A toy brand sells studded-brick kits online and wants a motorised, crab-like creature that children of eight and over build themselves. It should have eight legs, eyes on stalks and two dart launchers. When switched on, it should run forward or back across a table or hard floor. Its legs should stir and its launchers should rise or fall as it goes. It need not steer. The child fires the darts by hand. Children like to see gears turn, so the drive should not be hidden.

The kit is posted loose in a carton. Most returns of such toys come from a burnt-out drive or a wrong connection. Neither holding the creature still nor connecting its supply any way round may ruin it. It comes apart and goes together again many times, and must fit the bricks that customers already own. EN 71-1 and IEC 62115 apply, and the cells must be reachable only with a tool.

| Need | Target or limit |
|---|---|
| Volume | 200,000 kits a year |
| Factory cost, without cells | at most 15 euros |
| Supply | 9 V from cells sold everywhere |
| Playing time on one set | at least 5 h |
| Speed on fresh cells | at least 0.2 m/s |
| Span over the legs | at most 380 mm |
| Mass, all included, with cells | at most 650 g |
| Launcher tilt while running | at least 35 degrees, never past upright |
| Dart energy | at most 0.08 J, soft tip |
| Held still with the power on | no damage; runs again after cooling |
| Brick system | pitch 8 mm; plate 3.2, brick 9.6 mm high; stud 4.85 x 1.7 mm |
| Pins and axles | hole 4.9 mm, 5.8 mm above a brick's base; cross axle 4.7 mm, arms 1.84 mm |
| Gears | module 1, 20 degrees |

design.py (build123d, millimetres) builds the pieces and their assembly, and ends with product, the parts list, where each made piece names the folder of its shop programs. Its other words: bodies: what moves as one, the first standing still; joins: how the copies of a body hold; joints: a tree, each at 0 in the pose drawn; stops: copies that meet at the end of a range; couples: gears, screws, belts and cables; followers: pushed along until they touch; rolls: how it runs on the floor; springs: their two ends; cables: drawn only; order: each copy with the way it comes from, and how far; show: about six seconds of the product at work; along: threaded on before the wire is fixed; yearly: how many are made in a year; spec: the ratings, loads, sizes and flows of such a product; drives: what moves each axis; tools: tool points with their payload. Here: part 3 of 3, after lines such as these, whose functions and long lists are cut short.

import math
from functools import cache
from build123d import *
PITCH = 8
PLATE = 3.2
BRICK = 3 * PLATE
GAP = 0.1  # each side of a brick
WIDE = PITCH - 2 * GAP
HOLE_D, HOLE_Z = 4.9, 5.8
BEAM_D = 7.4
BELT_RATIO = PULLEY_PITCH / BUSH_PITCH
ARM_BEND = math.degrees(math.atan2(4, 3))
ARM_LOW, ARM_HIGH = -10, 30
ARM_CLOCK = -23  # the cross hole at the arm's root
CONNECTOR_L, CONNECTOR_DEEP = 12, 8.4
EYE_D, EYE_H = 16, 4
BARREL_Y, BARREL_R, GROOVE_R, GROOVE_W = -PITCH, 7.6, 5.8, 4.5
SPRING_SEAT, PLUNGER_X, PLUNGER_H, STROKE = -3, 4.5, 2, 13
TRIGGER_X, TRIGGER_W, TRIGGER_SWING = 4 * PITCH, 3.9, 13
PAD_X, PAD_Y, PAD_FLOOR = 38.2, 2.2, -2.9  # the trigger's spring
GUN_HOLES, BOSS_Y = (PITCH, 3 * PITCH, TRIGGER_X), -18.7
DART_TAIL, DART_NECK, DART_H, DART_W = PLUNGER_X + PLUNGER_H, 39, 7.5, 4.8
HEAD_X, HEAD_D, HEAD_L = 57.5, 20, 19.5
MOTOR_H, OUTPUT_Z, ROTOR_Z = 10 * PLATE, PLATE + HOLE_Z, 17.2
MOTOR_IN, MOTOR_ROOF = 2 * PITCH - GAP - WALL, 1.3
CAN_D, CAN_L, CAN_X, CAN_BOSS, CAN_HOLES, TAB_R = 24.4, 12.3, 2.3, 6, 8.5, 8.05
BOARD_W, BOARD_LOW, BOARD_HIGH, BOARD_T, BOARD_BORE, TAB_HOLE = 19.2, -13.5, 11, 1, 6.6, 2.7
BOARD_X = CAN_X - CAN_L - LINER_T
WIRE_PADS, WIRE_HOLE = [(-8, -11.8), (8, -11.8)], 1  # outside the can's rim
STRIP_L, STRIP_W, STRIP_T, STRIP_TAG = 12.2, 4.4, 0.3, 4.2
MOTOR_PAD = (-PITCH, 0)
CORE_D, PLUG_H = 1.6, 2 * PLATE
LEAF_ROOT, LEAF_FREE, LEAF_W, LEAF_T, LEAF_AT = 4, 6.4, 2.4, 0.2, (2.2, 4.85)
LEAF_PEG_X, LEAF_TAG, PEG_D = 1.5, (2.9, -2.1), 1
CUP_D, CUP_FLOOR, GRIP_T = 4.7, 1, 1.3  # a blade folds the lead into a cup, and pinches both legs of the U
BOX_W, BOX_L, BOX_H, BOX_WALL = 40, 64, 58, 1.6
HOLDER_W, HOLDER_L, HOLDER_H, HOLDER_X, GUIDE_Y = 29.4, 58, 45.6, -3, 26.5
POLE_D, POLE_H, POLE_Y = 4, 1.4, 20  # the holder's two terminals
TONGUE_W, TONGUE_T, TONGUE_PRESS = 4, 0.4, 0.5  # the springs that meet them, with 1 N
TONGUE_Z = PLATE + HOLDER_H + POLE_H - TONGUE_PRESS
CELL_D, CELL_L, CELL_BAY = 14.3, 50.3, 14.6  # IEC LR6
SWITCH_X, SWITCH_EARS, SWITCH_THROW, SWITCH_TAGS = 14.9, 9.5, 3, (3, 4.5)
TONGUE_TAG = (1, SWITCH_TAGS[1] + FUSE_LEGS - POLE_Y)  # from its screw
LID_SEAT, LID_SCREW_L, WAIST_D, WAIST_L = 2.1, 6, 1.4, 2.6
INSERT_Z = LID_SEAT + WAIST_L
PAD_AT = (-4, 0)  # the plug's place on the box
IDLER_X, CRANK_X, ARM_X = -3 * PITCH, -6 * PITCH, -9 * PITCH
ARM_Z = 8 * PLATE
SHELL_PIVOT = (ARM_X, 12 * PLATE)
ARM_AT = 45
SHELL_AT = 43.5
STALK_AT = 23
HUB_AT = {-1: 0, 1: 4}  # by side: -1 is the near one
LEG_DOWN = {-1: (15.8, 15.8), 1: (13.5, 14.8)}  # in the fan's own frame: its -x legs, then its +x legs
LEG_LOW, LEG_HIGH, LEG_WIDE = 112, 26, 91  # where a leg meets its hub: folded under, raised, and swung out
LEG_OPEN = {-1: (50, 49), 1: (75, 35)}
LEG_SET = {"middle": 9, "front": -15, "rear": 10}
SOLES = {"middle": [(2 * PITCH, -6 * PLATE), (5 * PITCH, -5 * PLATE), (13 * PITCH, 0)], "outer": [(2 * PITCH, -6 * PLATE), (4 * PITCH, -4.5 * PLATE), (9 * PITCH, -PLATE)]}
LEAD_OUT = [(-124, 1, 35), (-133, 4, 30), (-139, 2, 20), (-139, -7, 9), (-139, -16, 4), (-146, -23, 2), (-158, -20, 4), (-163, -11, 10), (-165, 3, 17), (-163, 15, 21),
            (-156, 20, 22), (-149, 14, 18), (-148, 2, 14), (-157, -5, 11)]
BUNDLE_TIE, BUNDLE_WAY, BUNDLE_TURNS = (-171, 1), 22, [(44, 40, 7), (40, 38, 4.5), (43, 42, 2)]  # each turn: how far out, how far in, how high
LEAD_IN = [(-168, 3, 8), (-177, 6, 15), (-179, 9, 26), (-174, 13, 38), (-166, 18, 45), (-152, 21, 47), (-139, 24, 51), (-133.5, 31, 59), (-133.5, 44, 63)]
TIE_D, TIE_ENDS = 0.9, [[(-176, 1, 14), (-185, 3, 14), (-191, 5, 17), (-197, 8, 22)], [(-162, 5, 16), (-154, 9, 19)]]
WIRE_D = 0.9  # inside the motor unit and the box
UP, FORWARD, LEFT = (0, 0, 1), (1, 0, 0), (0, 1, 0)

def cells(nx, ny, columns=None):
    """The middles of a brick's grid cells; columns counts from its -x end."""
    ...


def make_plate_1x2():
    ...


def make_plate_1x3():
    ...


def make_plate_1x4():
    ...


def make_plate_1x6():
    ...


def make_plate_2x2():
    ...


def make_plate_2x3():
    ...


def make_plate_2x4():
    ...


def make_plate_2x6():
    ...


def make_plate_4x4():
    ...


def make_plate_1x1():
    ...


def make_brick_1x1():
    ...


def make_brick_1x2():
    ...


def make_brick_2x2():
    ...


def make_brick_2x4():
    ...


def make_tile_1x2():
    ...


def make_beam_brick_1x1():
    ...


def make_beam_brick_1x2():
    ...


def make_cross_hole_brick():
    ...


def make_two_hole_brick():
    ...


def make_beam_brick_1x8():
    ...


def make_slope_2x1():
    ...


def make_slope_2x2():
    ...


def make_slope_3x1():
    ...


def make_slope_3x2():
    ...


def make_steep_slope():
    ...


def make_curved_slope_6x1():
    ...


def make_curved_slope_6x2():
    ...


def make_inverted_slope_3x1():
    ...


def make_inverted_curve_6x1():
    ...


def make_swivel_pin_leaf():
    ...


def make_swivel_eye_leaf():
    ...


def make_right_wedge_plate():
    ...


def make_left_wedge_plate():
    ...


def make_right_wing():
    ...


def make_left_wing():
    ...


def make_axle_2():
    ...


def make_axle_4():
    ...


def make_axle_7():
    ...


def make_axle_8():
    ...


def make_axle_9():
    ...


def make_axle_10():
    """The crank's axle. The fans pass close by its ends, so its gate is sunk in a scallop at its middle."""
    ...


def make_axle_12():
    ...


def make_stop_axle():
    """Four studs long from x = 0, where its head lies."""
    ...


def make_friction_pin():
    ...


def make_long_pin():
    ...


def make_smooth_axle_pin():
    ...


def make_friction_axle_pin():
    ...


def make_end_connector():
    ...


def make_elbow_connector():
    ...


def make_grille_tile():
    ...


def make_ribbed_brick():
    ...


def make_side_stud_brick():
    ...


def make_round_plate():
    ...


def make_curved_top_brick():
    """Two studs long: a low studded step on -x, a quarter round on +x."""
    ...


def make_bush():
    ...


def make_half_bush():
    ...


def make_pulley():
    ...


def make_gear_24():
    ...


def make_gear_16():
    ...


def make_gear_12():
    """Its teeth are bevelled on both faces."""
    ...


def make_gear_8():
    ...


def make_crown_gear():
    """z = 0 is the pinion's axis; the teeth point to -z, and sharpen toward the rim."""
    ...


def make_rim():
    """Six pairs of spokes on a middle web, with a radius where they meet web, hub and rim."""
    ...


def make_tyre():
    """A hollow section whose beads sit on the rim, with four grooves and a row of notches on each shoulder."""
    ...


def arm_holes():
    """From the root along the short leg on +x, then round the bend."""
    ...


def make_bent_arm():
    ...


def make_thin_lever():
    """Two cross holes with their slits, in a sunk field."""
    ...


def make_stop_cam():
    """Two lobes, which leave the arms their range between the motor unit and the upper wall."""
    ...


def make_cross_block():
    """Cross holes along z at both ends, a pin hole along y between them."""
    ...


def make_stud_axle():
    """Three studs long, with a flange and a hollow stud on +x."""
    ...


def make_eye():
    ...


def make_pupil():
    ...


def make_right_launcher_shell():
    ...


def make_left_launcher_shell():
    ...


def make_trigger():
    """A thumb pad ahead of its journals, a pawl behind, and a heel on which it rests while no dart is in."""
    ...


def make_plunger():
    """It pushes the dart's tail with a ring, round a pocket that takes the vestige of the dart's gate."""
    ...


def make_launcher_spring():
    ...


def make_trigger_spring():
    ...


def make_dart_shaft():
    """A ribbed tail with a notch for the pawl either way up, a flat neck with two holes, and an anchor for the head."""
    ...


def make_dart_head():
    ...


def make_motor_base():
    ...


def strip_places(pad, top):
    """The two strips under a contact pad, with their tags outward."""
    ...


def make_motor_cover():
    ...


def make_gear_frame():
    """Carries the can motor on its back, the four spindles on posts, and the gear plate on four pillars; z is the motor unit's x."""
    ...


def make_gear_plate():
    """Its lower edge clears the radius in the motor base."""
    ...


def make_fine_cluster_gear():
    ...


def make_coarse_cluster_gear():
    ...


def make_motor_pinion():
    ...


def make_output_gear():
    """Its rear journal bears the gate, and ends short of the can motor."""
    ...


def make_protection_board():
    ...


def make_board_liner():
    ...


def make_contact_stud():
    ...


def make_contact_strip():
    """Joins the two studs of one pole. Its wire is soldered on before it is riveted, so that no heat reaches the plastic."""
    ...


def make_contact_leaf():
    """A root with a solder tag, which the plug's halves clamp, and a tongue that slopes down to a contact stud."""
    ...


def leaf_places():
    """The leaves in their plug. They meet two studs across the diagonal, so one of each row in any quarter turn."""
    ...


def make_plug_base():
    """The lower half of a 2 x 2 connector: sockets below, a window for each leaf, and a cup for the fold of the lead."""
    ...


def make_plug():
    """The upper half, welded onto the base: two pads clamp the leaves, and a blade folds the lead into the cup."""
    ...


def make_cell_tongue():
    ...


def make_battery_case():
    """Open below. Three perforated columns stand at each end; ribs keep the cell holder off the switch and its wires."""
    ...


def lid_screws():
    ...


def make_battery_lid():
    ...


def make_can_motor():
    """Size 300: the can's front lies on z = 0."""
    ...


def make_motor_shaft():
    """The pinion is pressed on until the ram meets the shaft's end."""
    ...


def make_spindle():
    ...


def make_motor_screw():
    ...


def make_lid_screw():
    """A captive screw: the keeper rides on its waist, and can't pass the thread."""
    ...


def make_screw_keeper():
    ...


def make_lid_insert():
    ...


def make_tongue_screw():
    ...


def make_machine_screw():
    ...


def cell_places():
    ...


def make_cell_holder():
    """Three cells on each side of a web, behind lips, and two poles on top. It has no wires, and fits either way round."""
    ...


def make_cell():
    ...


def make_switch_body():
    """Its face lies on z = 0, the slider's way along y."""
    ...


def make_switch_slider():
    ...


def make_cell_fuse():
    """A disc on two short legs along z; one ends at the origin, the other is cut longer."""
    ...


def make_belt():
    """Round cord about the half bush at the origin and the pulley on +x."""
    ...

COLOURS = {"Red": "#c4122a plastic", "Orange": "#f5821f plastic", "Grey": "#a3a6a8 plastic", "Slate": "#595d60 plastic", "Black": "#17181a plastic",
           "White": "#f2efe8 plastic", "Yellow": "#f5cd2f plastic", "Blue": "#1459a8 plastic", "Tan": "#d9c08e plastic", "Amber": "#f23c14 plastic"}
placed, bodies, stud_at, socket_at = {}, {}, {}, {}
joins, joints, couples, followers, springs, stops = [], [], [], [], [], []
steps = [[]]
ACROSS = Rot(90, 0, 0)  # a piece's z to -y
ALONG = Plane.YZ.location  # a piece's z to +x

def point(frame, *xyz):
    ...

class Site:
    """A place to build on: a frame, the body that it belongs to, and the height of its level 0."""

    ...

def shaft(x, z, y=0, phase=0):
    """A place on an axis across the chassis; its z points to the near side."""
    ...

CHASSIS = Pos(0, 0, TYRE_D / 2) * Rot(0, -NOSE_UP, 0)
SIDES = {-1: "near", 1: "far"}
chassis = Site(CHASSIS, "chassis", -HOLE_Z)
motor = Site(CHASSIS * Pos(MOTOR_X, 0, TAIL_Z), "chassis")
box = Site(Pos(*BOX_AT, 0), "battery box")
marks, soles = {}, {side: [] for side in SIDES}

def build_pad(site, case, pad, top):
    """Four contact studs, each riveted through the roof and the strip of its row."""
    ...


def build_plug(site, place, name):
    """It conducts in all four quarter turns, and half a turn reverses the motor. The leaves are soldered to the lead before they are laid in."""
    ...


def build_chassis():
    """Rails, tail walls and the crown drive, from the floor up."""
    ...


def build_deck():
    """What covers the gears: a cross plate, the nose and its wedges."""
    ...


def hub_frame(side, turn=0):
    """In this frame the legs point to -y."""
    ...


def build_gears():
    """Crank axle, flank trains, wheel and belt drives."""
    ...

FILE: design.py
def build_shell():
    """The arched back, hinged on two brackets, with the eye stalks on its nose."""
    pivot = (3.5 * PITCH, 0, HOLE_Z - 7 * PLATE)
    s = Site(CHASSIS * Pos(SHELL_PIVOT[0], 0, SHELL_PIVOT[1]) * Rot(0, SHELL_AT, 0) * Pos(-Vector(pivot)), "shell")
    s.begin()
    s.brick("Red plate 2x4", -1, 0, -9, 90)
    s.brick("Grey plate 4x4", 0, 0, -8)
    s.brick("Black brick 2x4", 0, 0, -7)
    s.pair("Black plate 1x1", 1.5, 1.5, -7)
    s.pair("Black inverted slope 3x1", 0.5, 1.5, -6, 180)
    s.brick("Grey plate 4x4", -3, 0, -4)
    s.brick("Grey plate 2x4", -3, 0, -5, 90, (0, 0, -1))
    s.brick("Orange plate 1x4", -4.5, 0, -5, 90, (0, 0, -1))
    for y in (-1.5, -0.5, 0.5, 1.5):
        s.brick("Grey inverted slope 3x1", -3.5, y, -8, 180, (0, 0, -1))
    s.brick("Red plate 1x4", -2.5, 0, -9, 90, (0, 0, -1))
    s.brick("Black plate 2x6", 2, 0, -4)
    s.brick("Slate plate 1x4", -4.5, 0, -3, 90)
    s.brick("Black plate 2x3", -2.5, 0, -3)
    s.brick("Black plate 2x6", 2, 0, -3)
    spine = {side: s.brick("Black two hole brick", 3, side * 0.5, -7, way=(0, 0, -1)) for side in SIDES}
    s.brick("Red plate 2x6", -2, 0, -2)
    s.brick("Black plate 2x4", 3, 0, -2)
    s.brick("Red plate 2x4", -3, 0, -1)
    s.brick("Black plate 2x6", 2, 0, -1)
    s.brick("Black curved slope 6x2", -2, 0, 0, 180)
    s.brick("Orange tile 1x2", 0.5, 0, 3, 90)
    s.brick("Slate plate 1x4", 1.5, 0, 0, 90)
    s.brick("Slate plate 4x4", 4, 0, 0)
    nose = {side: s.brick("Black two hole brick", 6, side * 0.5, -3, way=(0, 0, -1)) for side in SIDES}
    s.brick("Red plate 1x2", 6.5, 0, 0, 90)
    for level in (1, 2):
        s.brick("Red plate 2x2", 2, 0, level)
        s.brick("Red plate 2x2", 6, 0, level)
    s.pair("Red grille tile", 2, 0.5, 3)
    s.brick("Red brick 2x2", 4, 0, 1)
    s.brick("Red tile 1x2", 5.5, 0, 3, 90)
    s.pair("Orange plate 1x3", 4.5, 1.5, 1)
    for side, hand in ((-1, "right"), (1, "left")):
        feet = [(x * PITCH, side * 1.5 * PITCH, level * PLATE) for x, level in ((-4.5, -2), (1.5, 1), (2.5, 1))]
        s.grip(s.put(f"Red {hand} wing", Pos()), Pos(), sockets=feet)
    for side, name in SIDES.items():
        out = (0, side, 0)
        pin = s.put("Black friction pin", Pos(pivot[0], side * PITCH, pivot[2]) * Rot(0, 0, 90), out, 40, [spine[side]], "snap")
        bracket = chassis.brick("Grey beam brick 1x2", SHELL_PIVOT[0] / PITCH, side * 1.5, 12, way=out)
        root = Pos(6.5 * PITCH, 0, HOLE_Z - BRICK)
        stalk_pin = s.put("Blue friction pin", root * Pos(0, side * PITCH, 0) * Rot(0, 0, 90), out, 40, [nose[side]], "snap")
        e = Site(s.frame * root * Pos(0, side * 1.5 * PITCH, 0) * ACROSS * Rot(0, 0, SHELL_AT + STALK_AT), f"{name} stalk")
        reach = 2 * (CONNECTOR_L - CONNECTOR_DEEP - GAP) + 4 * PITCH
        eye, face = Pos(reach, 0, 0) * Rot(0, 0, 180), Rot(90 + side * 90, 0, 0)
        e.begin()
        foot = e.put("Black end connector", Pos())
        rod = e.put("Black axle 4", Pos(reach / 2, 0, 0), FORWARD, 40, [foot])
        elbow = e.put("Black elbow connector", eye, FORWARD, 20, [rod])
        stem = e.put("Blue friction axle pin", eye * face * Pos(0, 0, PITCH / 2) * Rot(0, 90, 0), (0, 0, -side), 20, [elbow], "snap")
        e.put("White eye", eye * face * Pos(0, 0, PITCH / 2), (0, 0, -side), 20, [stem])
        e.put("Black pupil", eye * face * Pos(0, 0, PITCH / 2 + EYE_H), (0, 0, -side), 20, [stem])
        e.end(f"{name} stalk", (0, 0, -side), 40)
        e.hinge(f"{name} stalk", "shell", Pos(), UP, range=[-20, 26], holds_by=[stalk_pin, foot])
    s.hinge("shell", "chassis", Pos(pivot), (0, 1, 0), range=[-9.5, 4.5], holds_by=[pin, bracket])
    chassis.end("shell", UP, 120)


def build_fan(side):
    """A hub on the crank pin, and two pairs of legs on it. It has no guide: it rocks on its pin until a leg rests on the table."""
    name, down, at = SIDES[side], (0, 0, -1), hub_frame(side)
    hub = Site(at, f"{name} hub", -HOLE_Z)
    hub.begin()
    hub.brick("Red plate 2x4", 0, -2, -1, 90)
    for y in (-0.5, -1.5):  # the crank pin is keyed in both, so that no stud bears the fan's overhang
        joins.append([hub.brick("Red cross hole brick", 0, y, 0), marks[name + " crank pin"], "press"])
    cheeks = {way: hub.brick("Slate two hole brick", way * 0.5, -3, 0, 90) for way in (-1, 1)}
    hub.brick("Red tile 1x2", 0, -0.5, 3)
    for way in (-1, 1):
        hub.brick("Grey plate 1x2", way * 0.5, -3, 3, 90)
        hub.brick("Red curved top brick", way, -1.5, 3, 90 - way * 90)
        hub.brick("Red brick 1x1", way * 1.5, -1.5, 0, way=down)
    hub.brick("Red plate 2x2", 0, -3, 4)
    hub.brick("Red slope 2x2", 0, -3, 5, -90)
    hub.brick("Orange tile 1x2", 0, -2.5, 8)
    hub.brick("Red plate 1x2", 0, -1.5, 6)
    hub.brick("Red grille tile", 0, -1.5, 7)
    hub.hinge(f"{name} hub", "crank", Pos(), (0, side, 0), holds_by="load")
    for way, drop, opening in zip((-1, 1), LEG_DOWN[side], LEG_OPEN[side]):
        label = f"{name} {'front' if way * side < 0 else 'rear'}"
        pivot = Pos(way * 1.5 * PITCH, -3.5 * PITCH, 0)
        pin = hub.put("Black friction pin", Pos(way * PITCH, -3.5 * PITCH, 0), (way, 0, 0), 20, [cheeks[way]], "snap")
        mid = Site(at * pivot * Rot(drop, 0, 0) * Pos(0, PITCH / 2, 5 * PLATE - HOLE_Z), f"{label} middle leg")
        corner = Pos(way * PITCH / 2, 0, 0)
        outer = Site(mid.frame * corner * Rot(0, 0, way * opening) * corner, f"{label} outer leg")
        lifted = pivot * Rot(drop - LEG_SET["middle"], 0, 0) * Pos(0, PITCH / 2, 5 * PLATE - HOLE_Z)
        spread = lifted * corner * Rot(0, 0, way * (opening + LEG_SET[label.split()[1]])) * corner
        soles[side] += [(leg * Pos(x, -out, z)).position for kind, leg in (("middle", lifted), ("outer", spread)) for out, z in SOLES[kind] for x in (-WIDE / 2, WIDE / 2)]

        def leaves(level):
            """A swivel between the two legs, the leaf with the pin first."""
            made = []
            for leaf, offset in (("pin", -1), ("eye", 1)):
                leg = mid if offset != way else outer
                place = Pos(-offset * PITCH / 2, 0, level * PLATE) * Rot(0, 0, -90)
                made.append(leg.put(f"Red swivel {leaf} leaf", place))
                row = [(x + PITCH, offset * PITCH / 2) for x, _ in cells(2, 1)]
                leg.grip(made[-1], place, [(*c, PLATE) for c in row], [(*c, 0) for c in row])
            return made

        mid.begin()
        leaves(-6)
        root = mid.brick("Black two hole brick", 0, -1, -5, 90)
        outer.brick("Grey inverted curve 6x1", 0, -3, -5, -90)
        swivel_pair = leaves(-2)
        outer.brick("Orange plate 1x4", 0, -4, -2, 90)
        outer.brick("Red slope 2x1", 0, -2, -1, 90)
        outer.brick("Red curved slope 6x1", 0, -6, -1, -90)
        outer.brick("Orange tile 1x2", 0, -3, 2, 90)
        mid.brick("Orange plate 1x3", 0, -1.5, -1, 90)
        mid.brick("Orange plate 1x4", 0, -2, 0, 90)
        mid.brick("Red slope 3x1", 0, -1.5, 1, -90)
        mid.brick("Slate brick 1x1", 0, -2.5, -4, way=down)
        mid.brick("Orange plate 1x6", 0, -6, -1, 90, down)
        mid.brick("Grey inverted curve 6x1", 0, -6, -4, -90, down)
        mid.brick("Black plate 1x3", 0, -3.5, -5, 90, down)
        mid.brick("Red slope 2x1", 0, -6, 0, 90)
        mid.brick("Red curved slope 6x1", 0, -10, 0, -90)
        mid.brick("Red grille tile", 0, -7, 3, 90)
        mid.end(f"{label} legs", (way, 0, 0), 40)
        hub.hinge(f"{label} middle leg", f"{name} hub", pivot, (-1, 0, 0), range=[drop - LEG_LOW, drop + LEG_HIGH], holds_by=[pin, root], lifted=True)
        mid.hinge(f"{label} outer leg", f"{label} middle leg", corner * Pos(0, 0, -1.5 * PLATE), (0, 0, way), range=[-opening, LEG_WIDE - opening], holds_by=swivel_pair)
    hub.end(f"{name} fan", (0, -1, 0), 40)

def build_launcher(side):
    """A spring launcher on its bent arm. In its own frame x runs along the barrel and z to the near side."""
    name, inward, outward = SIDES[side], (0, 0, side), (0, 0, -side)
    root = shaft(ARM_X, ARM_Z, 0, ARM_AT + ARM_BEND)
    g = Site(CHASSIS * root * Pos(arm_holes()[6]) * Rot(0, 0, -ARM_BEND) * Pos(0, 0, -side * 6.5 * PITCH), "arms")
    inner, barrel = side * PITCH, Pos(0, BARREL_Y, 0)
    g.begin()
    shells = {-1: g.put("Black left launcher shell", Pos())}
    trigger = g.put("Slate trigger", Pos(TRIGGER_X, 0), body=f"{name} trigger")
    pad_spring = g.put("Trigger spring", Pos(PAD_X, PAD_FLOOR) * Rot(-90, 0, 0))
    g.begin()
    plunger = g.put("Slate plunger", barrel * Pos(PLUNGER_X, 0) * ALONG, body=f"{name} plunger")
    spring = g.put("Launcher spring", barrel * Pos(SPRING_SEAT, 0) * ALONG, (-1, 0, 0), 15)
    g.end(f"{name} plunger", UP, 20)
    shells[1] = g.put("Black right launcher shell", Pos(), join=[shells[-1]], how="weld")  # with the plunger at its front stop, and its spring all but slack
    trigger_axle = g.put("Grey stud axle", Pos(TRIGGER_X, 0, -inner) * Rot(0, side * 90, 0), outward, 30, [trigger], body=f"{name} trigger")
    g.put("Slate thin lever", Pos(TRIGGER_X, 0, side * (PITCH + 2.05)) * Rot(0, 0, 90), inward, 10, [trigger_axle], body=f"{name} trigger")
    leg = g.put("Black axle 2", Pos(0, BOSS_Y - 2.7) * Rot(0, 0, 90), (0, -1, 0), 20, list(shells.values()))
    foot = g.put("Black cross block", Pos(-PITCH, BOSS_Y - BEAM_D / 2) * ACROSS, (0, -1, 0), 20, [leg])
    g.put("Tan smooth axle pin", Pos(-PITCH, BOSS_Y - BEAM_D / 2, side * PITCH / 2) * Rot(0, side * 90, 0), inward, 20, [foot], "snap")
    key = g.put("Blue friction axle pin", Pos(0, 0, inner) * Rot(0, -side * 90, 0), inward, 20, [shells[side]])
    pin = g.put("Blue long pin" if side < 0 else "Black friction pin", Pos(PITCH, 0, inner) * Rot(0, side * 90, 0), inward, 30, [shells[-1]] if side < 0 else [shells[side]], "snap")
    arm = Site(CHASSIS, "arms")
    lever = arm.put("Slate bent arm", root * Pos(0, 0, -side * 5 * PITCH), (0, -side, 0), 20, [key, pin], "snap")
    arm.end(f"{name} launcher", (0, side, 0), 60)
    joins.append([lever, marks["arm axle"], "press"])
    arm.put("Yellow half bush", root * Pos(0, 0, -side * 45.9) * Rot(0, 0, ARM_CLOCK), (0, side, 0), 20, [marks["arm axle"]])
    g.begin()
    dart = g.put("Grey dart shaft", barrel, body=f"{name} dart")
    marks[name + " dart"] = g.put("Dart head", barrel, FORWARD, 25, [dart], "overmould", f"{name} dart")
    marks[name + " tip"] = point(g.frame * barrel, HEAD_X + HEAD_L, 0, 0)
    g.end(f"{name} dart", FORWARD, 45)  # its tail's cone lifts the pawl, which then drops into the notch
    g.hinge(f"{name} trigger", "arms", Pos(TRIGGER_X, 0), (0, 0, -1), range=[0, TRIGGER_SWING])
    # A hand pushes the dart home against the spring, the pawl holds it there, and once fired it flies free
    g.hinge(f"{name} dart", "arms", barrel * Pos(DART_NECK, 0), FORWARD, "slide", range=[0, 36], comes_out=True, after={f"{name} trigger": TRIGGER_SWING}, holds_by="hand")
    g.hinge(f"{name} plunger", "arms", barrel * Pos(PLUNGER_X, 0), FORWARD, "slide", range=[0, STROKE])
    followers.append({"joint": f"{name} plunger", "between": [plunger, dart], "toward": 1})
    springs.append({"copy": spring, "from": ["arms", point(g.frame, SPRING_SEAT, BARREL_Y, 0)], "to": [f"{name} plunger", point(g.frame, PLUNGER_X, BARREL_Y, 0)]})
    springs.append({"copy": pad_spring, "from": ["arms", point(g.frame, PAD_X, PAD_FLOOR, 0)], "to": [f"{name} trigger", point(g.frame, PAD_X, PAD_Y, 0)]})


def tongue_place(way):
    return Pos(SWITCH_X, way * POLE_Y, TONGUE_Z + TONGUE_T / 2) * Rot(90 - way * 90, 0, 0)


def build_battery_box():
    """Six AA cells in a holder that lifts out, a resettable fuse and a centre-off reversing switch; it stands behind the tail."""
    down, top = (0, 0, -1), BOX_H - BOX_WALL
    box.begin()
    case = box.put("Grey battery case", Pos())
    for x, y in lid_screws():
        box.put("Lid insert", Pos(x, y, INSERT_Z) * Rot(180, 0, 0), down, 10, [case])
    build_pad(box, case, PAD_AT, BOX_H)
    box.begin()  # the switch, its fuse and its wires are soldered up outside the case
    switch = [box.put("Switch body", Pos(SWITCH_X, 0, top), None), box.put("Switch slider", Pos(SWITCH_X, 0, top), None, body="switch")]
    box.step(switch)
    fuse = box.put("Cell fuse", Pos(SWITCH_X + TONGUE_TAG[0], SWITCH_TAGS[1], top - 7.5), down, 20, switch[:1], "solder")
    box.put("Cell tongue", tongue_place(1), [(0, 0, 2), (0, 20, 0)], join=[fuse], how="solder")
    box.end("switch and fuse", down, 70)
    box.put("Cell tongue", tongue_place(-1), down)
    for way in (-1, 1):
        box.put("Machine screw", Pos(SWITCH_X, way * SWITCH_EARS, BOX_H), UP, 10)
        box.put("Tongue screw", Pos(SWITCH_X, way * POLE_Y, TONGUE_Z) * Rot(180, 0, 0), down)
    box.begin()
    holder = box.put("Cell holder", Pos(HOLDER_X, 0, PLATE))
    for k, (x, z) in enumerate(cell_places()):
        place = Pos(HOLDER_X + x, 0, PLATE + z) * Rot(90 if k % 2 else -90, 0, 0) * Pos(0, 0, -CELL_L / 2)
        box.put("Cell", place, (math.copysign(1, x), 0, 0), 20, [holder], "snap")
    box.end("cells", down)
    box.begin()
    box.put("Slate battery lid", Pos())
    for x, y in lid_screws():
        captive = box.put("Lid screw", Pos(x, y, LID_SEAT) * Rot(180, 0, 0), down, 15)
        box.put("Screw keeper", Pos(x, y, PLATE), UP, 10, [captive], "snap")
    box.end("battery lid", down, 20)
    build_plug(box, Pos(*PAD_AT, BOX_H) * Rot(0, 0, 90), "box plug")
    box.end("battery box", (-1, 0, 1), 80)
    # The box is a separate unit that the player picks up, and only its lead ties it to the crab
    box.hinge("battery box", "chassis", Pos(), Vector(-1, 0, 1).normalized(), "slide", range=[0, 60], loose=True)
    box.hinge("switch", "battery box", Pos(SWITCH_X, 0, top), LEFT, "slide", range=[-SWITCH_THROW, SWITCH_THROW], holds_by=switch)


build_chassis()
build_gears()
build_deck()
build_shell()
for side in SIDES:
    build_fan(side)
for side in SIDES:
    build_launcher(side)
build_battery_box()
for at, lower in stud_at.items():
    if at in socket_at and [socket_at[at], lower, "press"] not in joins:
        joins.append([socket_at[at], lower, "press"])


@cache
def shape_of(make):
    """Colours of one kind share a shape."""
    return make()


def copies(piece, make):
    return [place * shape_of(make) for place in placed[piece]]


if __name__ == "__main__":
    assembly = Compound(children=[
        *copies("Slate plate 1x6", make_plate_1x6),  # Slate plate 1x6
        *copies("Slate beam brick 1x2", make_beam_brick_1x2),  # Slate beam brick 1x2
        *copies("Grey stop axle", make_stop_axle),  # Grey stop axle
        *copies("Slate plate 2x3", make_plate_2x3),  # Slate plate 2x3
        *copies("Motor base", make_motor_base),  # Motor base
        *copies("Gear frame", make_gear_frame),  # Gear frame
        *copies("Can motor", make_can_motor),  # Can motor
        *copies("Motor shaft", make_motor_shaft),  # Motor shaft
        *copies("Machine screw", make_machine_screw),  # Machine screw
        *copies("Board liner", make_board_liner),  # Board liner
        *copies("Protection board", make_protection_board),  # Protection board
        *copies("Motor pinion", make_motor_pinion),  # Motor pinion
        *copies("Spindle", make_spindle),  # Spindle
        *copies("Fine cluster gear", make_fine_cluster_gear),  # Fine cluster gear
        *copies("Coarse cluster gear", make_coarse_cluster_gear),  # Coarse cluster gear
        *copies("Output gear", make_output_gear),  # Output gear
        *copies("Gear plate", make_gear_plate),  # Gear plate
        *copies("Motor cover", make_motor_cover),  # Motor cover
        *copies("Contact strip", make_contact_strip),  # Contact strip
        *copies("Contact stud", make_contact_stud),  # Contact stud
        *copies("Motor screw", make_motor_screw),  # Motor screw
        *copies("Grey bush", make_bush),  # Grey bush
        *copies("Black axle 4", make_axle_4),  # Black axle 4
        *copies("Slate gear 8", make_gear_8),  # Slate gear 8
        *copies("Slate plate 2x6", make_plate_2x6),  # Slate plate 2x6
        *copies("Red plate 1x2", make_plate_1x2),  # Red plate 1x2
        *copies("Slate beam brick 1x8", make_beam_brick_1x8),  # Slate beam brick 1x8
        *copies("Grey crown gear", make_crown_gear),  # Grey crown gear
        *copies("Grey half bush", make_half_bush),  # Grey half bush
        *copies("Black axle 10", make_axle_10),  # Black axle 10
        *copies("Slate plate 2x4", make_plate_2x4),  # Slate plate 2x4
        *copies("Slate brick 1x1", make_brick_1x1),  # Slate brick 1x1
        *copies("Slate plate 1x4", make_plate_1x4),  # Slate plate 1x4
        *copies("Red plate 1x6", make_plate_1x6),  # Red plate 1x6
        *copies("Red steep slope", make_steep_slope),  # Red steep slope
        *copies("Orange plate 1x3", make_plate_1x3),  # Orange plate 1x3
        *copies("Red side stud brick", make_side_stud_brick),  # Red side stud brick
        *copies("Amber round plate", make_round_plate),  # Amber round plate
        *copies("Grey brick 1x2", make_brick_1x2),  # Grey brick 1x2
        *copies("Red plate 1x3", make_plate_1x3),  # Red plate 1x3
        *copies("Red ribbed brick", make_ribbed_brick),  # Red ribbed brick
        *copies("Red brick 1x1", make_brick_1x1),  # Red brick 1x1
        *copies("Red slope 3x1", make_slope_3x1),  # Red slope 3x1
        *copies("Red brick 1x2", make_brick_1x2),  # Red brick 1x2
        *copies("Red beam brick 1x2", make_beam_brick_1x2),  # Red beam brick 1x2
        *copies("Orange plate 1x4", make_plate_1x4),  # Orange plate 1x4
        *copies("Red slope 2x1", make_slope_2x1),  # Red slope 2x1
        *copies("Black plug base", make_plug_base),  # Black plug base
        *copies("Black plug", make_plug),  # Black plug
        *copies("Contact leaf", make_contact_leaf),  # Contact leaf
        *copies("Black plate 1x2", make_plate_1x2),  # Black plate 1x2
        *copies("Red plate 2x3", make_plate_2x3),  # Red plate 2x3
        *copies("Red slope 2x2", make_slope_2x2),  # Red slope 2x2
        *copies("Grey plate 1x3", make_plate_1x3),  # Grey plate 1x3
        *copies("Black beam brick 1x2", make_beam_brick_1x2),  # Black beam brick 1x2
        *copies("Grey two hole brick", make_two_hole_brick),  # Grey two hole brick
        *copies("Grey beam brick 1x1", make_beam_brick_1x1),  # Grey beam brick 1x1
        *copies("Black brick 1x1", make_brick_1x1),  # Black brick 1x1
        *copies("Grey gear 24", make_gear_24),  # Grey gear 24
        *copies("Grey rim", make_rim),  # Grey rim
        *copies("Tyre", make_tyre),  # Tyre
        *copies("Black axle 8", make_axle_8),  # Black axle 8
        *copies("Black axle 7", make_axle_7),  # Black axle 7
        *copies("Red half bush", make_half_bush),  # Red half bush
        *copies("Black gear 12", make_gear_12),  # Black gear 12
        *copies("Slate bush", make_bush),  # Slate bush
        *copies("Grey gear 16", make_gear_16),  # Grey gear 16
        *copies("Tan axle 9", make_axle_9),  # Tan axle 9
        *copies("Slate thin lever", make_thin_lever),  # Slate thin lever
        *copies("Black axle 12", make_axle_12),  # Black axle 12
        *copies("Tan smooth axle pin", make_smooth_axle_pin),  # Tan smooth axle pin
        *copies("Slate stop cam", make_stop_cam),  # Slate stop cam
        *copies("Grey pulley", make_pulley),  # Grey pulley
        *copies("Belt", make_belt),  # Belt
        *copies("Grey plate 1x1", make_plate_1x1),  # Grey plate 1x1
        *copies("Grey plate 2x4", make_plate_2x4),  # Grey plate 2x4
        *copies("Orange right wedge plate", make_right_wedge_plate),  # Orange right wedge plate
        *copies("Orange left wedge plate", make_left_wedge_plate),  # Orange left wedge plate
        *copies("Red slope 3x2", make_slope_3x2),  # Red slope 3x2
        *copies("Red plate 2x4", make_plate_2x4),  # Red plate 2x4
        *copies("Grey plate 4x4", make_plate_4x4),  # Grey plate 4x4
        *copies("Black brick 2x4", make_brick_2x4),  # Black brick 2x4
        *copies("Black plate 1x1", make_plate_1x1),  # Black plate 1x1
        *copies("Black inverted slope 3x1", make_inverted_slope_3x1),  # Black inverted slope 3x1
        *copies("Grey inverted slope 3x1", make_inverted_slope_3x1),  # Grey inverted slope 3x1
        *copies("Red plate 1x4", make_plate_1x4),  # Red plate 1x4
        *copies("Black plate 2x4", make_plate_2x4),  # Black plate 2x4
        *copies("Black plate 2x3", make_plate_2x3),  # Black plate 2x3
        *copies("Black plate 2x6", make_plate_2x6),  # Black plate 2x6
        *copies("Black two hole brick", make_two_hole_brick),  # Black two hole brick
        *copies("Red plate 2x6", make_plate_2x6),  # Red plate 2x6
        *copies("Black curved slope 6x2", make_curved_slope_6x2),  # Black curved slope 6x2
        *copies("Orange tile 1x2", make_tile_1x2),  # Orange tile 1x2
        *copies("Slate plate 4x4", make_plate_4x4),  # Slate plate 4x4
        *copies("Red plate 2x2", make_plate_2x2),  # Red plate 2x2
        *copies("Red grille tile", make_grille_tile),  # Red grille tile
        *copies("Red brick 2x2", make_brick_2x2),  # Red brick 2x2
        *copies("Red tile 1x2", make_tile_1x2),  # Red tile 1x2
        *copies("Red right wing", make_right_wing),  # Red right wing
        *copies("Red left wing", make_left_wing),  # Red left wing
        *copies("Black friction pin", make_friction_pin),  # Black friction pin
        *copies("Grey beam brick 1x2", make_beam_brick_1x2),  # Grey beam brick 1x2
        *copies("Blue friction pin", make_friction_pin),  # Blue friction pin
        *copies("Black end connector", make_end_connector),  # Black end connector
        *copies("Black elbow connector", make_elbow_connector),  # Black elbow connector
        *copies("Blue friction axle pin", make_friction_axle_pin),  # Blue friction axle pin
        *copies("White eye", make_eye),  # White eye
        *copies("Black pupil", make_pupil),  # Black pupil
        *copies("Slate two hole brick", make_two_hole_brick),  # Slate two hole brick
        *copies("Grey plate 1x2", make_plate_1x2),  # Grey plate 1x2
        *copies("Red curved top brick", make_curved_top_brick),  # Red curved top brick
        *copies("Red cross hole brick", make_cross_hole_brick),  # Red cross hole brick
        *copies("Red swivel pin leaf", make_swivel_pin_leaf),  # Red swivel pin leaf
        *copies("Red swivel eye leaf", make_swivel_eye_leaf),  # Red swivel eye leaf
        *copies("Grey inverted curve 6x1", make_inverted_curve_6x1),  # Grey inverted curve 6x1
        *copies("Red curved slope 6x1", make_curved_slope_6x1),  # Red curved slope 6x1
        *copies("Orange plate 1x6", make_plate_1x6),  # Orange plate 1x6
        *copies("Black plate 1x3", make_plate_1x3),  # Black plate 1x3
        *copies("Black left launcher shell", make_left_launcher_shell),  # Black left launcher shell
        *copies("Slate trigger", make_trigger),  # Slate trigger
        *copies("Trigger spring", make_trigger_spring),  # Trigger spring
        *copies("Slate plunger", make_plunger),  # Slate plunger
        *copies("Launcher spring", make_launcher_spring),  # Launcher spring
        *copies("Black right launcher shell", make_right_launcher_shell),  # Black right launcher shell
        *copies("Black axle 2", make_axle_2),  # Black axle 2
        *copies("Black cross block", make_cross_block),  # Black cross block
        *copies("Blue long pin", make_long_pin),  # Blue long pin
        *copies("Slate bent arm", make_bent_arm),  # Slate bent arm
        *copies("Yellow half bush", make_half_bush),  # Yellow half bush
        *copies("Grey dart shaft", make_dart_shaft),  # Grey dart shaft
        *copies("Dart head", make_dart_head),  # Dart head
        *copies("Grey stud axle", make_stud_axle),  # Grey stud axle
        *copies("Grey battery case", make_battery_case),  # Grey battery case
        *copies("Switch body", make_switch_body),  # Switch body
        *copies("Switch slider", make_switch_slider),  # Switch slider
        *copies("Cell fuse", make_cell_fuse),  # Cell fuse
        *copies("Cell holder", make_cell_holder),  # Cell holder
        *copies("Cell", make_cell),  # Cell
        *copies("Slate battery lid", make_battery_lid),  # Slate battery lid
        *copies("Lid screw", make_lid_screw),  # Lid screw
        *copies("Screw keeper", make_screw_keeper),  # Screw keeper
        *copies("Lid insert", make_lid_insert),  # Lid insert
        *copies("Cell tongue", make_cell_tongue),  # Cell tongue
        *copies("Tongue screw", make_tongue_screw),  # Tongue screw
    ])

ACETAL = "acetal (POM)"
MATERIALS = {"axle": ACETAL, "pin": ACETAL, "gear": ACETAL, "trigger": ACETAL, "plunger": ACETAL, "round_plate": "PC"}
OTHER_PIECES = {
    "Tyre": {"folder": "tyre", "material": "rubber NR", "finish": "black rubber"},
    "Dart head": {"folder": "dart_head", "material": "TPE", "finish": "black rubber"},
    "Motor base": {"folder": "motor_base", "material": "ABS", "finish": COLOURS["Slate"]},
    "Motor cover": {"folder": "motor_cover", "material": "PC", "finish": "clear"},
    "Gear frame": {"folder": "gear_frame", "material": ACETAL, "finish": COLOURS["White"]},  # bears the heat of a stalled can
    "Gear plate": {"folder": "gear_plate", "material": "ABS", "finish": COLOURS["White"]},
    "Motor pinion": {"folder": "motor_pinion", "material": ACETAL, "finish": COLOURS["White"]},
    "Fine cluster gear": {"folder": "fine_cluster_gear", "material": "PA6-GF30", "finish": COLOURS["White"]},
    "Coarse cluster gear": {"folder": "coarse_cluster_gear", "material": "PA6-GF30", "finish": COLOURS["White"]},
    "Output gear": {"folder": "output_gear", "material": "PA6-GF30", "finish": COLOURS["White"]},
    "Protection board": {"folder": "protection_board", "material": "FR4", "finish": "green"},
    "Board liner": {"folder": "board_liner", "material": "silicone", "finish": "grey rubber"},
    "Contact stud": {"folder": "contact_stud", "material": "brass C260", "finish": "nickel", "set": True},
    "Contact strip": {"folder": "contact_strip", "material": "brass C260", "finish": "tin"},
    "Cell tongue": {"folder": "cell_tongue", "material": "phosphor bronze", "finish": "nickel", "flexible": True},
    "Contact leaf": {"folder": "contact_leaf", "material": "phosphor bronze", "finish": "nickel", "flexible": True},
    "Launcher spring": {"folder": "launcher_spring", "material": "spring steel", "finish": "steel"},
    "Trigger spring": {"folder": "trigger_spring", "material": "spring steel", "finish": "steel"},
    "Can motor": {"bought": "small brushed DC motor 300, 9 V, 7100 rpm, 0.58 A stalled", "material": "steel", "finish": "zinc steel", "grams": 21.6,  # wound to order
                  "threads": [{"male": False, "d": 2, "pitch": 0.4, "from": [x, 0, 0], "to": [x, 0, -3]} for x in (-CAN_HOLES, CAN_HOLES)]},
    "Motor shaft": {"bought": "small brushed DC motor 300, 9 V, 7100 rpm, 0.58 A stalled", "material": "steel", "finish": "steel", "grams": 0.24},
    "Spindle": {"bought": "ISO2338 1.2x10"},
    "Motor screw": {"bought": "TAPPING 1.7x16"},
    "Tongue screw": {"bought": "TAPPING 2.2x6.5"},
    "Lid screw": {"bought": "captive pan head screw M2 x 6, waisted, cross recess", "material": "steel", "finish": "zinc steel", "grams": 0.23,
                  "threads": [{"male": True, "d": 2, "pitch": 0.4, "from": [0, 0, -WAIST_L], "to": [0, 0, -LID_SCREW_L]}]},
    "Screw keeper": {"bought": "retaining washer for captive screws M2", "material": "PA6", "finish": COLOURS["White"], "grams": 0.01, "flexible": True},
    "Lid insert": {"bought": "INSERT M2x3"},
    "Machine screw": {"bought": "ISO7045 M2x4"},  # with a locking patch
    "Cell": {"bought": "CELL AA", "grams": 23},  # alkaline
    "Cell holder": {"bought": "battery holder 6 x AA, back to back, plus contacts set back against reversed cells, with two stud terminals, 9 V", "material": "PP", "finish": "black plastic", "grams": 17},
    "Switch body": {"bought": "panel slide switch DPDT, centre off, 24 V 1 A", "material": "steel", "finish": "zinc steel", "grams": 2.5,
                    "threads": [{"male": False, "d": 2, "pitch": 0.4, "from": [0, y, 0], "to": [0, y, -2]} for y in (-SWITCH_EARS, SWITCH_EARS)]},
    "Cell fuse": {"bought": "PTC resettable fuse, radial, 0.65 A hold, 60 V", "material": "copper", "finish": COLOURS["Yellow"], "grams": 0.4},
    "Switch slider": {"bought": "panel slide switch DPDT, centre off, 24 V 1 A", "material": ACETAL, "finish": COLOURS["Orange"], "grams": 0.2},
    "Belt": {"bought": "round drive belt 1.5 mm, endless, 91 long, 70 Shore A", "material": "silicone", "finish": "#1459a8 rubber", "grams": 0.2, "flexible": True},
}


def kit_piece(name):
    """A moulded kit piece, named by its colour and kind."""
    colour, kind = name.split(" ", 1)
    folder = kind.replace(" ", "_")
    material = next((m for word, m in MATERIALS.items() if word in folder and "leaf" not in folder), "ABS")
    sprung = {"flexible": True} if kind in ("friction pin", "friction axle pin", "long pin") else {}  # their slit legs are springs
    return {"folder": folder, "material": material, "finish": COLOURS[colour]} | sprung


def cord(points, d, finish, last="chassis", tail=0):
    """A cable through points, each heading from the one before to the one after; the last tail points lie on that body."""
    at = [Vector(p) for p in points]
    ways = [(at[min(k + 1, len(at) - 1)] - at[max(k - 1, 0)]).normalized() for k in range(len(at))]
    on = ["chassis"] * (len(at) - tail) + [last] * tail
    return {"d": d, "finish": finish, "through": [[body, [round(v, 2) for v in p], [round(v, 3) for v in w]] for body, p, w in zip(on, at, ways)]}


def lead_core(way):
    """One core of the twin lead, from a leaf of the motor's plug to a leaf of the box's; in each it is folded through the cup."""
    def in_plug(name, side):
        y, z, leg = side * CORE_D / 2, PLATE + CORE_D / 2, (GRIP_T + CORE_D) / 2 - GAP
        tag = point(leaf_places()[side < 0], *LEAF_TAG, LEAF_T + CORE_D / 2)
        back = [(-2, tag[1], z), (2, tag[1] - 1, z), (4.8, tag[1], z)] if side < 0 else []
        fold = [(3.2, y, z), (leg, y, PLATE - 0.4), (0, y, CUP_FLOOR + CORE_D / 2), (-leg, y, PLATE - 0.4), (-3.2, y, z), (-PITCH, y, z), (-1.5 * PITCH, y, z)]
        return [point(marks[name], *p) for p in (tag, *back, *fold)]

    bundle = Pos(*BUNDLE_TIE) * Rot(0, 0, BUNDLE_WAY)
    turns = [point(bundle, *p) for k, (out, back, z) in enumerate(BUNDLE_TURNS)
             for p in ((-8, k - 5, z), (10 - out, -7, z), (-out, 0, z), (10 - out, 7, z), (0, 4 - k, z), (back - 12, 11 - k, z), (back, 0, z - 0.5), (back - 12, -11, z - 1))]
    middle = [Vector(p) for p in LEAD_OUT + turns + LEAD_IN]
    aside = [Vector(UP).cross(middle[min(k + 1, len(middle) - 1)] - middle[max(k - 1, 0)]).normalized() for k in range(len(middle))]
    run = [p + way * CORE_D / 2 * a for p, a in zip(middle, aside)]
    last = in_plug("box plug", way)[::-1]
    return cord(in_plug("motor plug", -way) + run + last, CORE_D, "black rubber", box.body, len(last) + 2)


def twist_tie():
    """Twice round the bundle, with both ends standing out."""
    ring = Pos(*BUNDLE_TIE, 7) * Rot(0, 0, BUNDLE_WAY)
    turns = [point(ring, 2 - a / 180, 7.5 * math.sin(math.radians(a)), 6.4 * math.cos(math.radians(a))) for a in range(60, 740, 60)]
    return cord(TIE_ENDS[1][::-1] + turns + TIE_ENDS[0], TIE_D, "black plastic")


def motor_wire(way):
    """From a contact strip to the board, in a loop that lets the cover be lifted."""
    (y, z), back = WIRE_PADS[1], 0.9 - MOTOR_IN
    tag = point(strip_places(MOTOR_PAD, MOTOR_H)[way], -PITCH / 2, STRIP_TAG, 0)
    loop = [(back, way * a, b) for a, b in ((8.8, 26), (8.8, 14), (6.3, 11), (4.8, 20), (2.4, 20), (2.8, 8), (5.5, 5.4))]
    places = [tag, *loop, (BOARD_X - BOARD_T, way * y, ROTOR_Z + z)]
    return cord([point(motor.frame, *p) for p in places], WIRE_D, "red rubber" if way > 0 else "black rubber")


def box_wires():
    """The minus tongue to an end tag of the switch (the fuse does that for plus), the end tags crossed over, and the middle tags to the contact strips."""
    top, inside = BOX_H - BOX_WALL, HOLDER_X + HOLDER_W / 2 + 1
    tag = lambda way, row, below=0: (SWITCH_X + way * SWITCH_TAGS[0] / 2, row * SWITCH_TAGS[1], top - 10 - below)
    runs = [("black", [point(tongue_place(-1), *TONGUE_TAG, 0), tag(1, -2.1, 0.5), tag(1, -1.6, 2), tag(1, -1)])]
    for way, colour in ((-1, "black"), (1, "red")):
        strip = point(strip_places(PAD_AT, BOX_H)[way], -PITCH / 2, STRIP_TAG, 0)
        runs += [(colour, [tag(-way, -1), tag(-way * 0.8, -0.7, 3 + way), tag(-0.9, 0.3, 3 + way), tag(way, 1)]),
                 (colour, [tag(way, 0), tag(way * 0.5 - 0.5, way * 0.2, 1), (inside, way * 7, top - 11), (inside, way * 8.6, top - 6), (inside - 4, strip[1], top - 3),
                           (strip[0] + 3, strip[1], top - 2), strip])]
    for colour, run in runs:
        yield cord([point(box.frame, *p) for p in run], WIRE_D, f"{colour} rubber", box.body, len(run))


def both(name, value):
    return {f"{side} {name}": value for side in SIDES.values()}


def lean_limit(side, wheel, way):
    at = hub_frame(side, wheel)
    lean = HUB_AT[side]
    while min((at * Rot(0, side * (lean + way), 0) * Pos(p)).position.Z for p in soles[side]) > 0.3:
        lean += way
    return lean


def driven(*runs):
    """The belts take the arms along as far as a stop, and friction takes each fan round with its crank as far as the table lets it."""
    wheel, arms, leans, stride = 0, 0, {side: 0 for side in SIDES}, 30
    for run in runs:
        turn = math.copysign(stride, run)
        yield {"move": {"switch": math.copysign(SWITCH_THROW, -run)}, "seconds": 0.2}
        for _ in range(abs(run) // stride):
            wheel += turn
            arms = min(max(arms - turn / BELT_RATIO, ARM_LOW), ARM_HIGH)
            leans = {side: min(max(lean + turn, lean_limit(side, wheel, -1)), lean_limit(side, wheel, 1)) for side, lean in leans.items()}
            yield {"move": {"wheel": wheel, "arms": round(arms, 1), **{f"{SIDES[side]} hub": lean - wheel for side, lean in leans.items()}}, "seconds": 0.15, "steady": True}


MOTOR = [marks["can"], marks["rotor"]]
product = {
    "name": "Motorised building-kit crab",
    "yearly": 200000,
    "pieces": {name: OTHER_PIECES.get(name) or kit_piece(name) for name in placed},
    "bodies": bodies,
    "joins": joins,
    "joints": joints,
    "couples": couples,
    "followers": followers,
    "springs": springs,
    "stops": stops,
    # The motor unit gives 0.0225 N m at 315 rpm and 0.06 stalled; the crown gear triples it, less a quarter lost in three meshes.
    # Dragging the tail and rocking the fans takes 0.02 N m of that, and the belts with their bearings 0.016 while they slip.
    "drives": [{"joint": "wheel", "by": MOTOR, "rated": 0.05, "peak": 0.13, "speed": 630}],
    "tools": [{"on": marks[f"{side} dart"], "at": marks[f"{side} tip"], "payload_kg": 0} for side in SIDES.values()],
    "rolls": {"along": FORWARD, "wheels": [["wheel", marks["tyre"]]], "driven_by": "wheel"},
    # One rail: 9 V from six AA cells, 0.19 A running. It passes the holder's poles and two tongues, the box's resettable fuse (0.65 A, against a shorted
    # lead), the centre-off reversing switch, which is also the stop, the box's contact pad, the twin lead (24 AWG), the motor unit's pad, and the
    # board's resettable fuse (0.35 A hold, 0.75 A trip) and suppressor, to the motor. That fuse stays closed while the motor runs warm; a stalled
    # motor heats it through the liner, and it opens before the can softens the gear frame.
    "cables": [lead_core(-1), lead_core(1), twist_tie(), motor_wire(-1), motor_wire(1), *box_wires()],
    "order": steps[0],
    # The motor moves the wheel, the fans and the arms; the box, switch, legs, stalks, shell and triggers are moved by hand.
    "show": [{"move": {"battery box": 25, **both("stalk", 12), **both("front middle leg", LEG_SET["middle"]), **both("rear middle leg", LEG_SET["middle"]),
                       **both("front outer leg", LEG_SET["front"]), **both("rear outer leg", LEG_SET["rear"])}, "seconds": 0.8},
             *driven(-540, 150),
             {"move": {"switch": 0, **both("trigger", TRIGGER_SWING)}, "seconds": 0.5},
             {"move": both("dart", 36), "seconds": 0.4, "steady": True},
             {"move": {**both("stalk", 0), "shell": 3}, "seconds": 0.4}],
    # The mass is an estimate: 360 g of creature, 210 g of battery box and lead. The load is the stalled motor's, with the wheel held.
    "spec": {"grams": 570, "volts": 9, "watts": 1.7, "loads": [{"joint": "wheel", "newton_metres": 0.13}]},
}
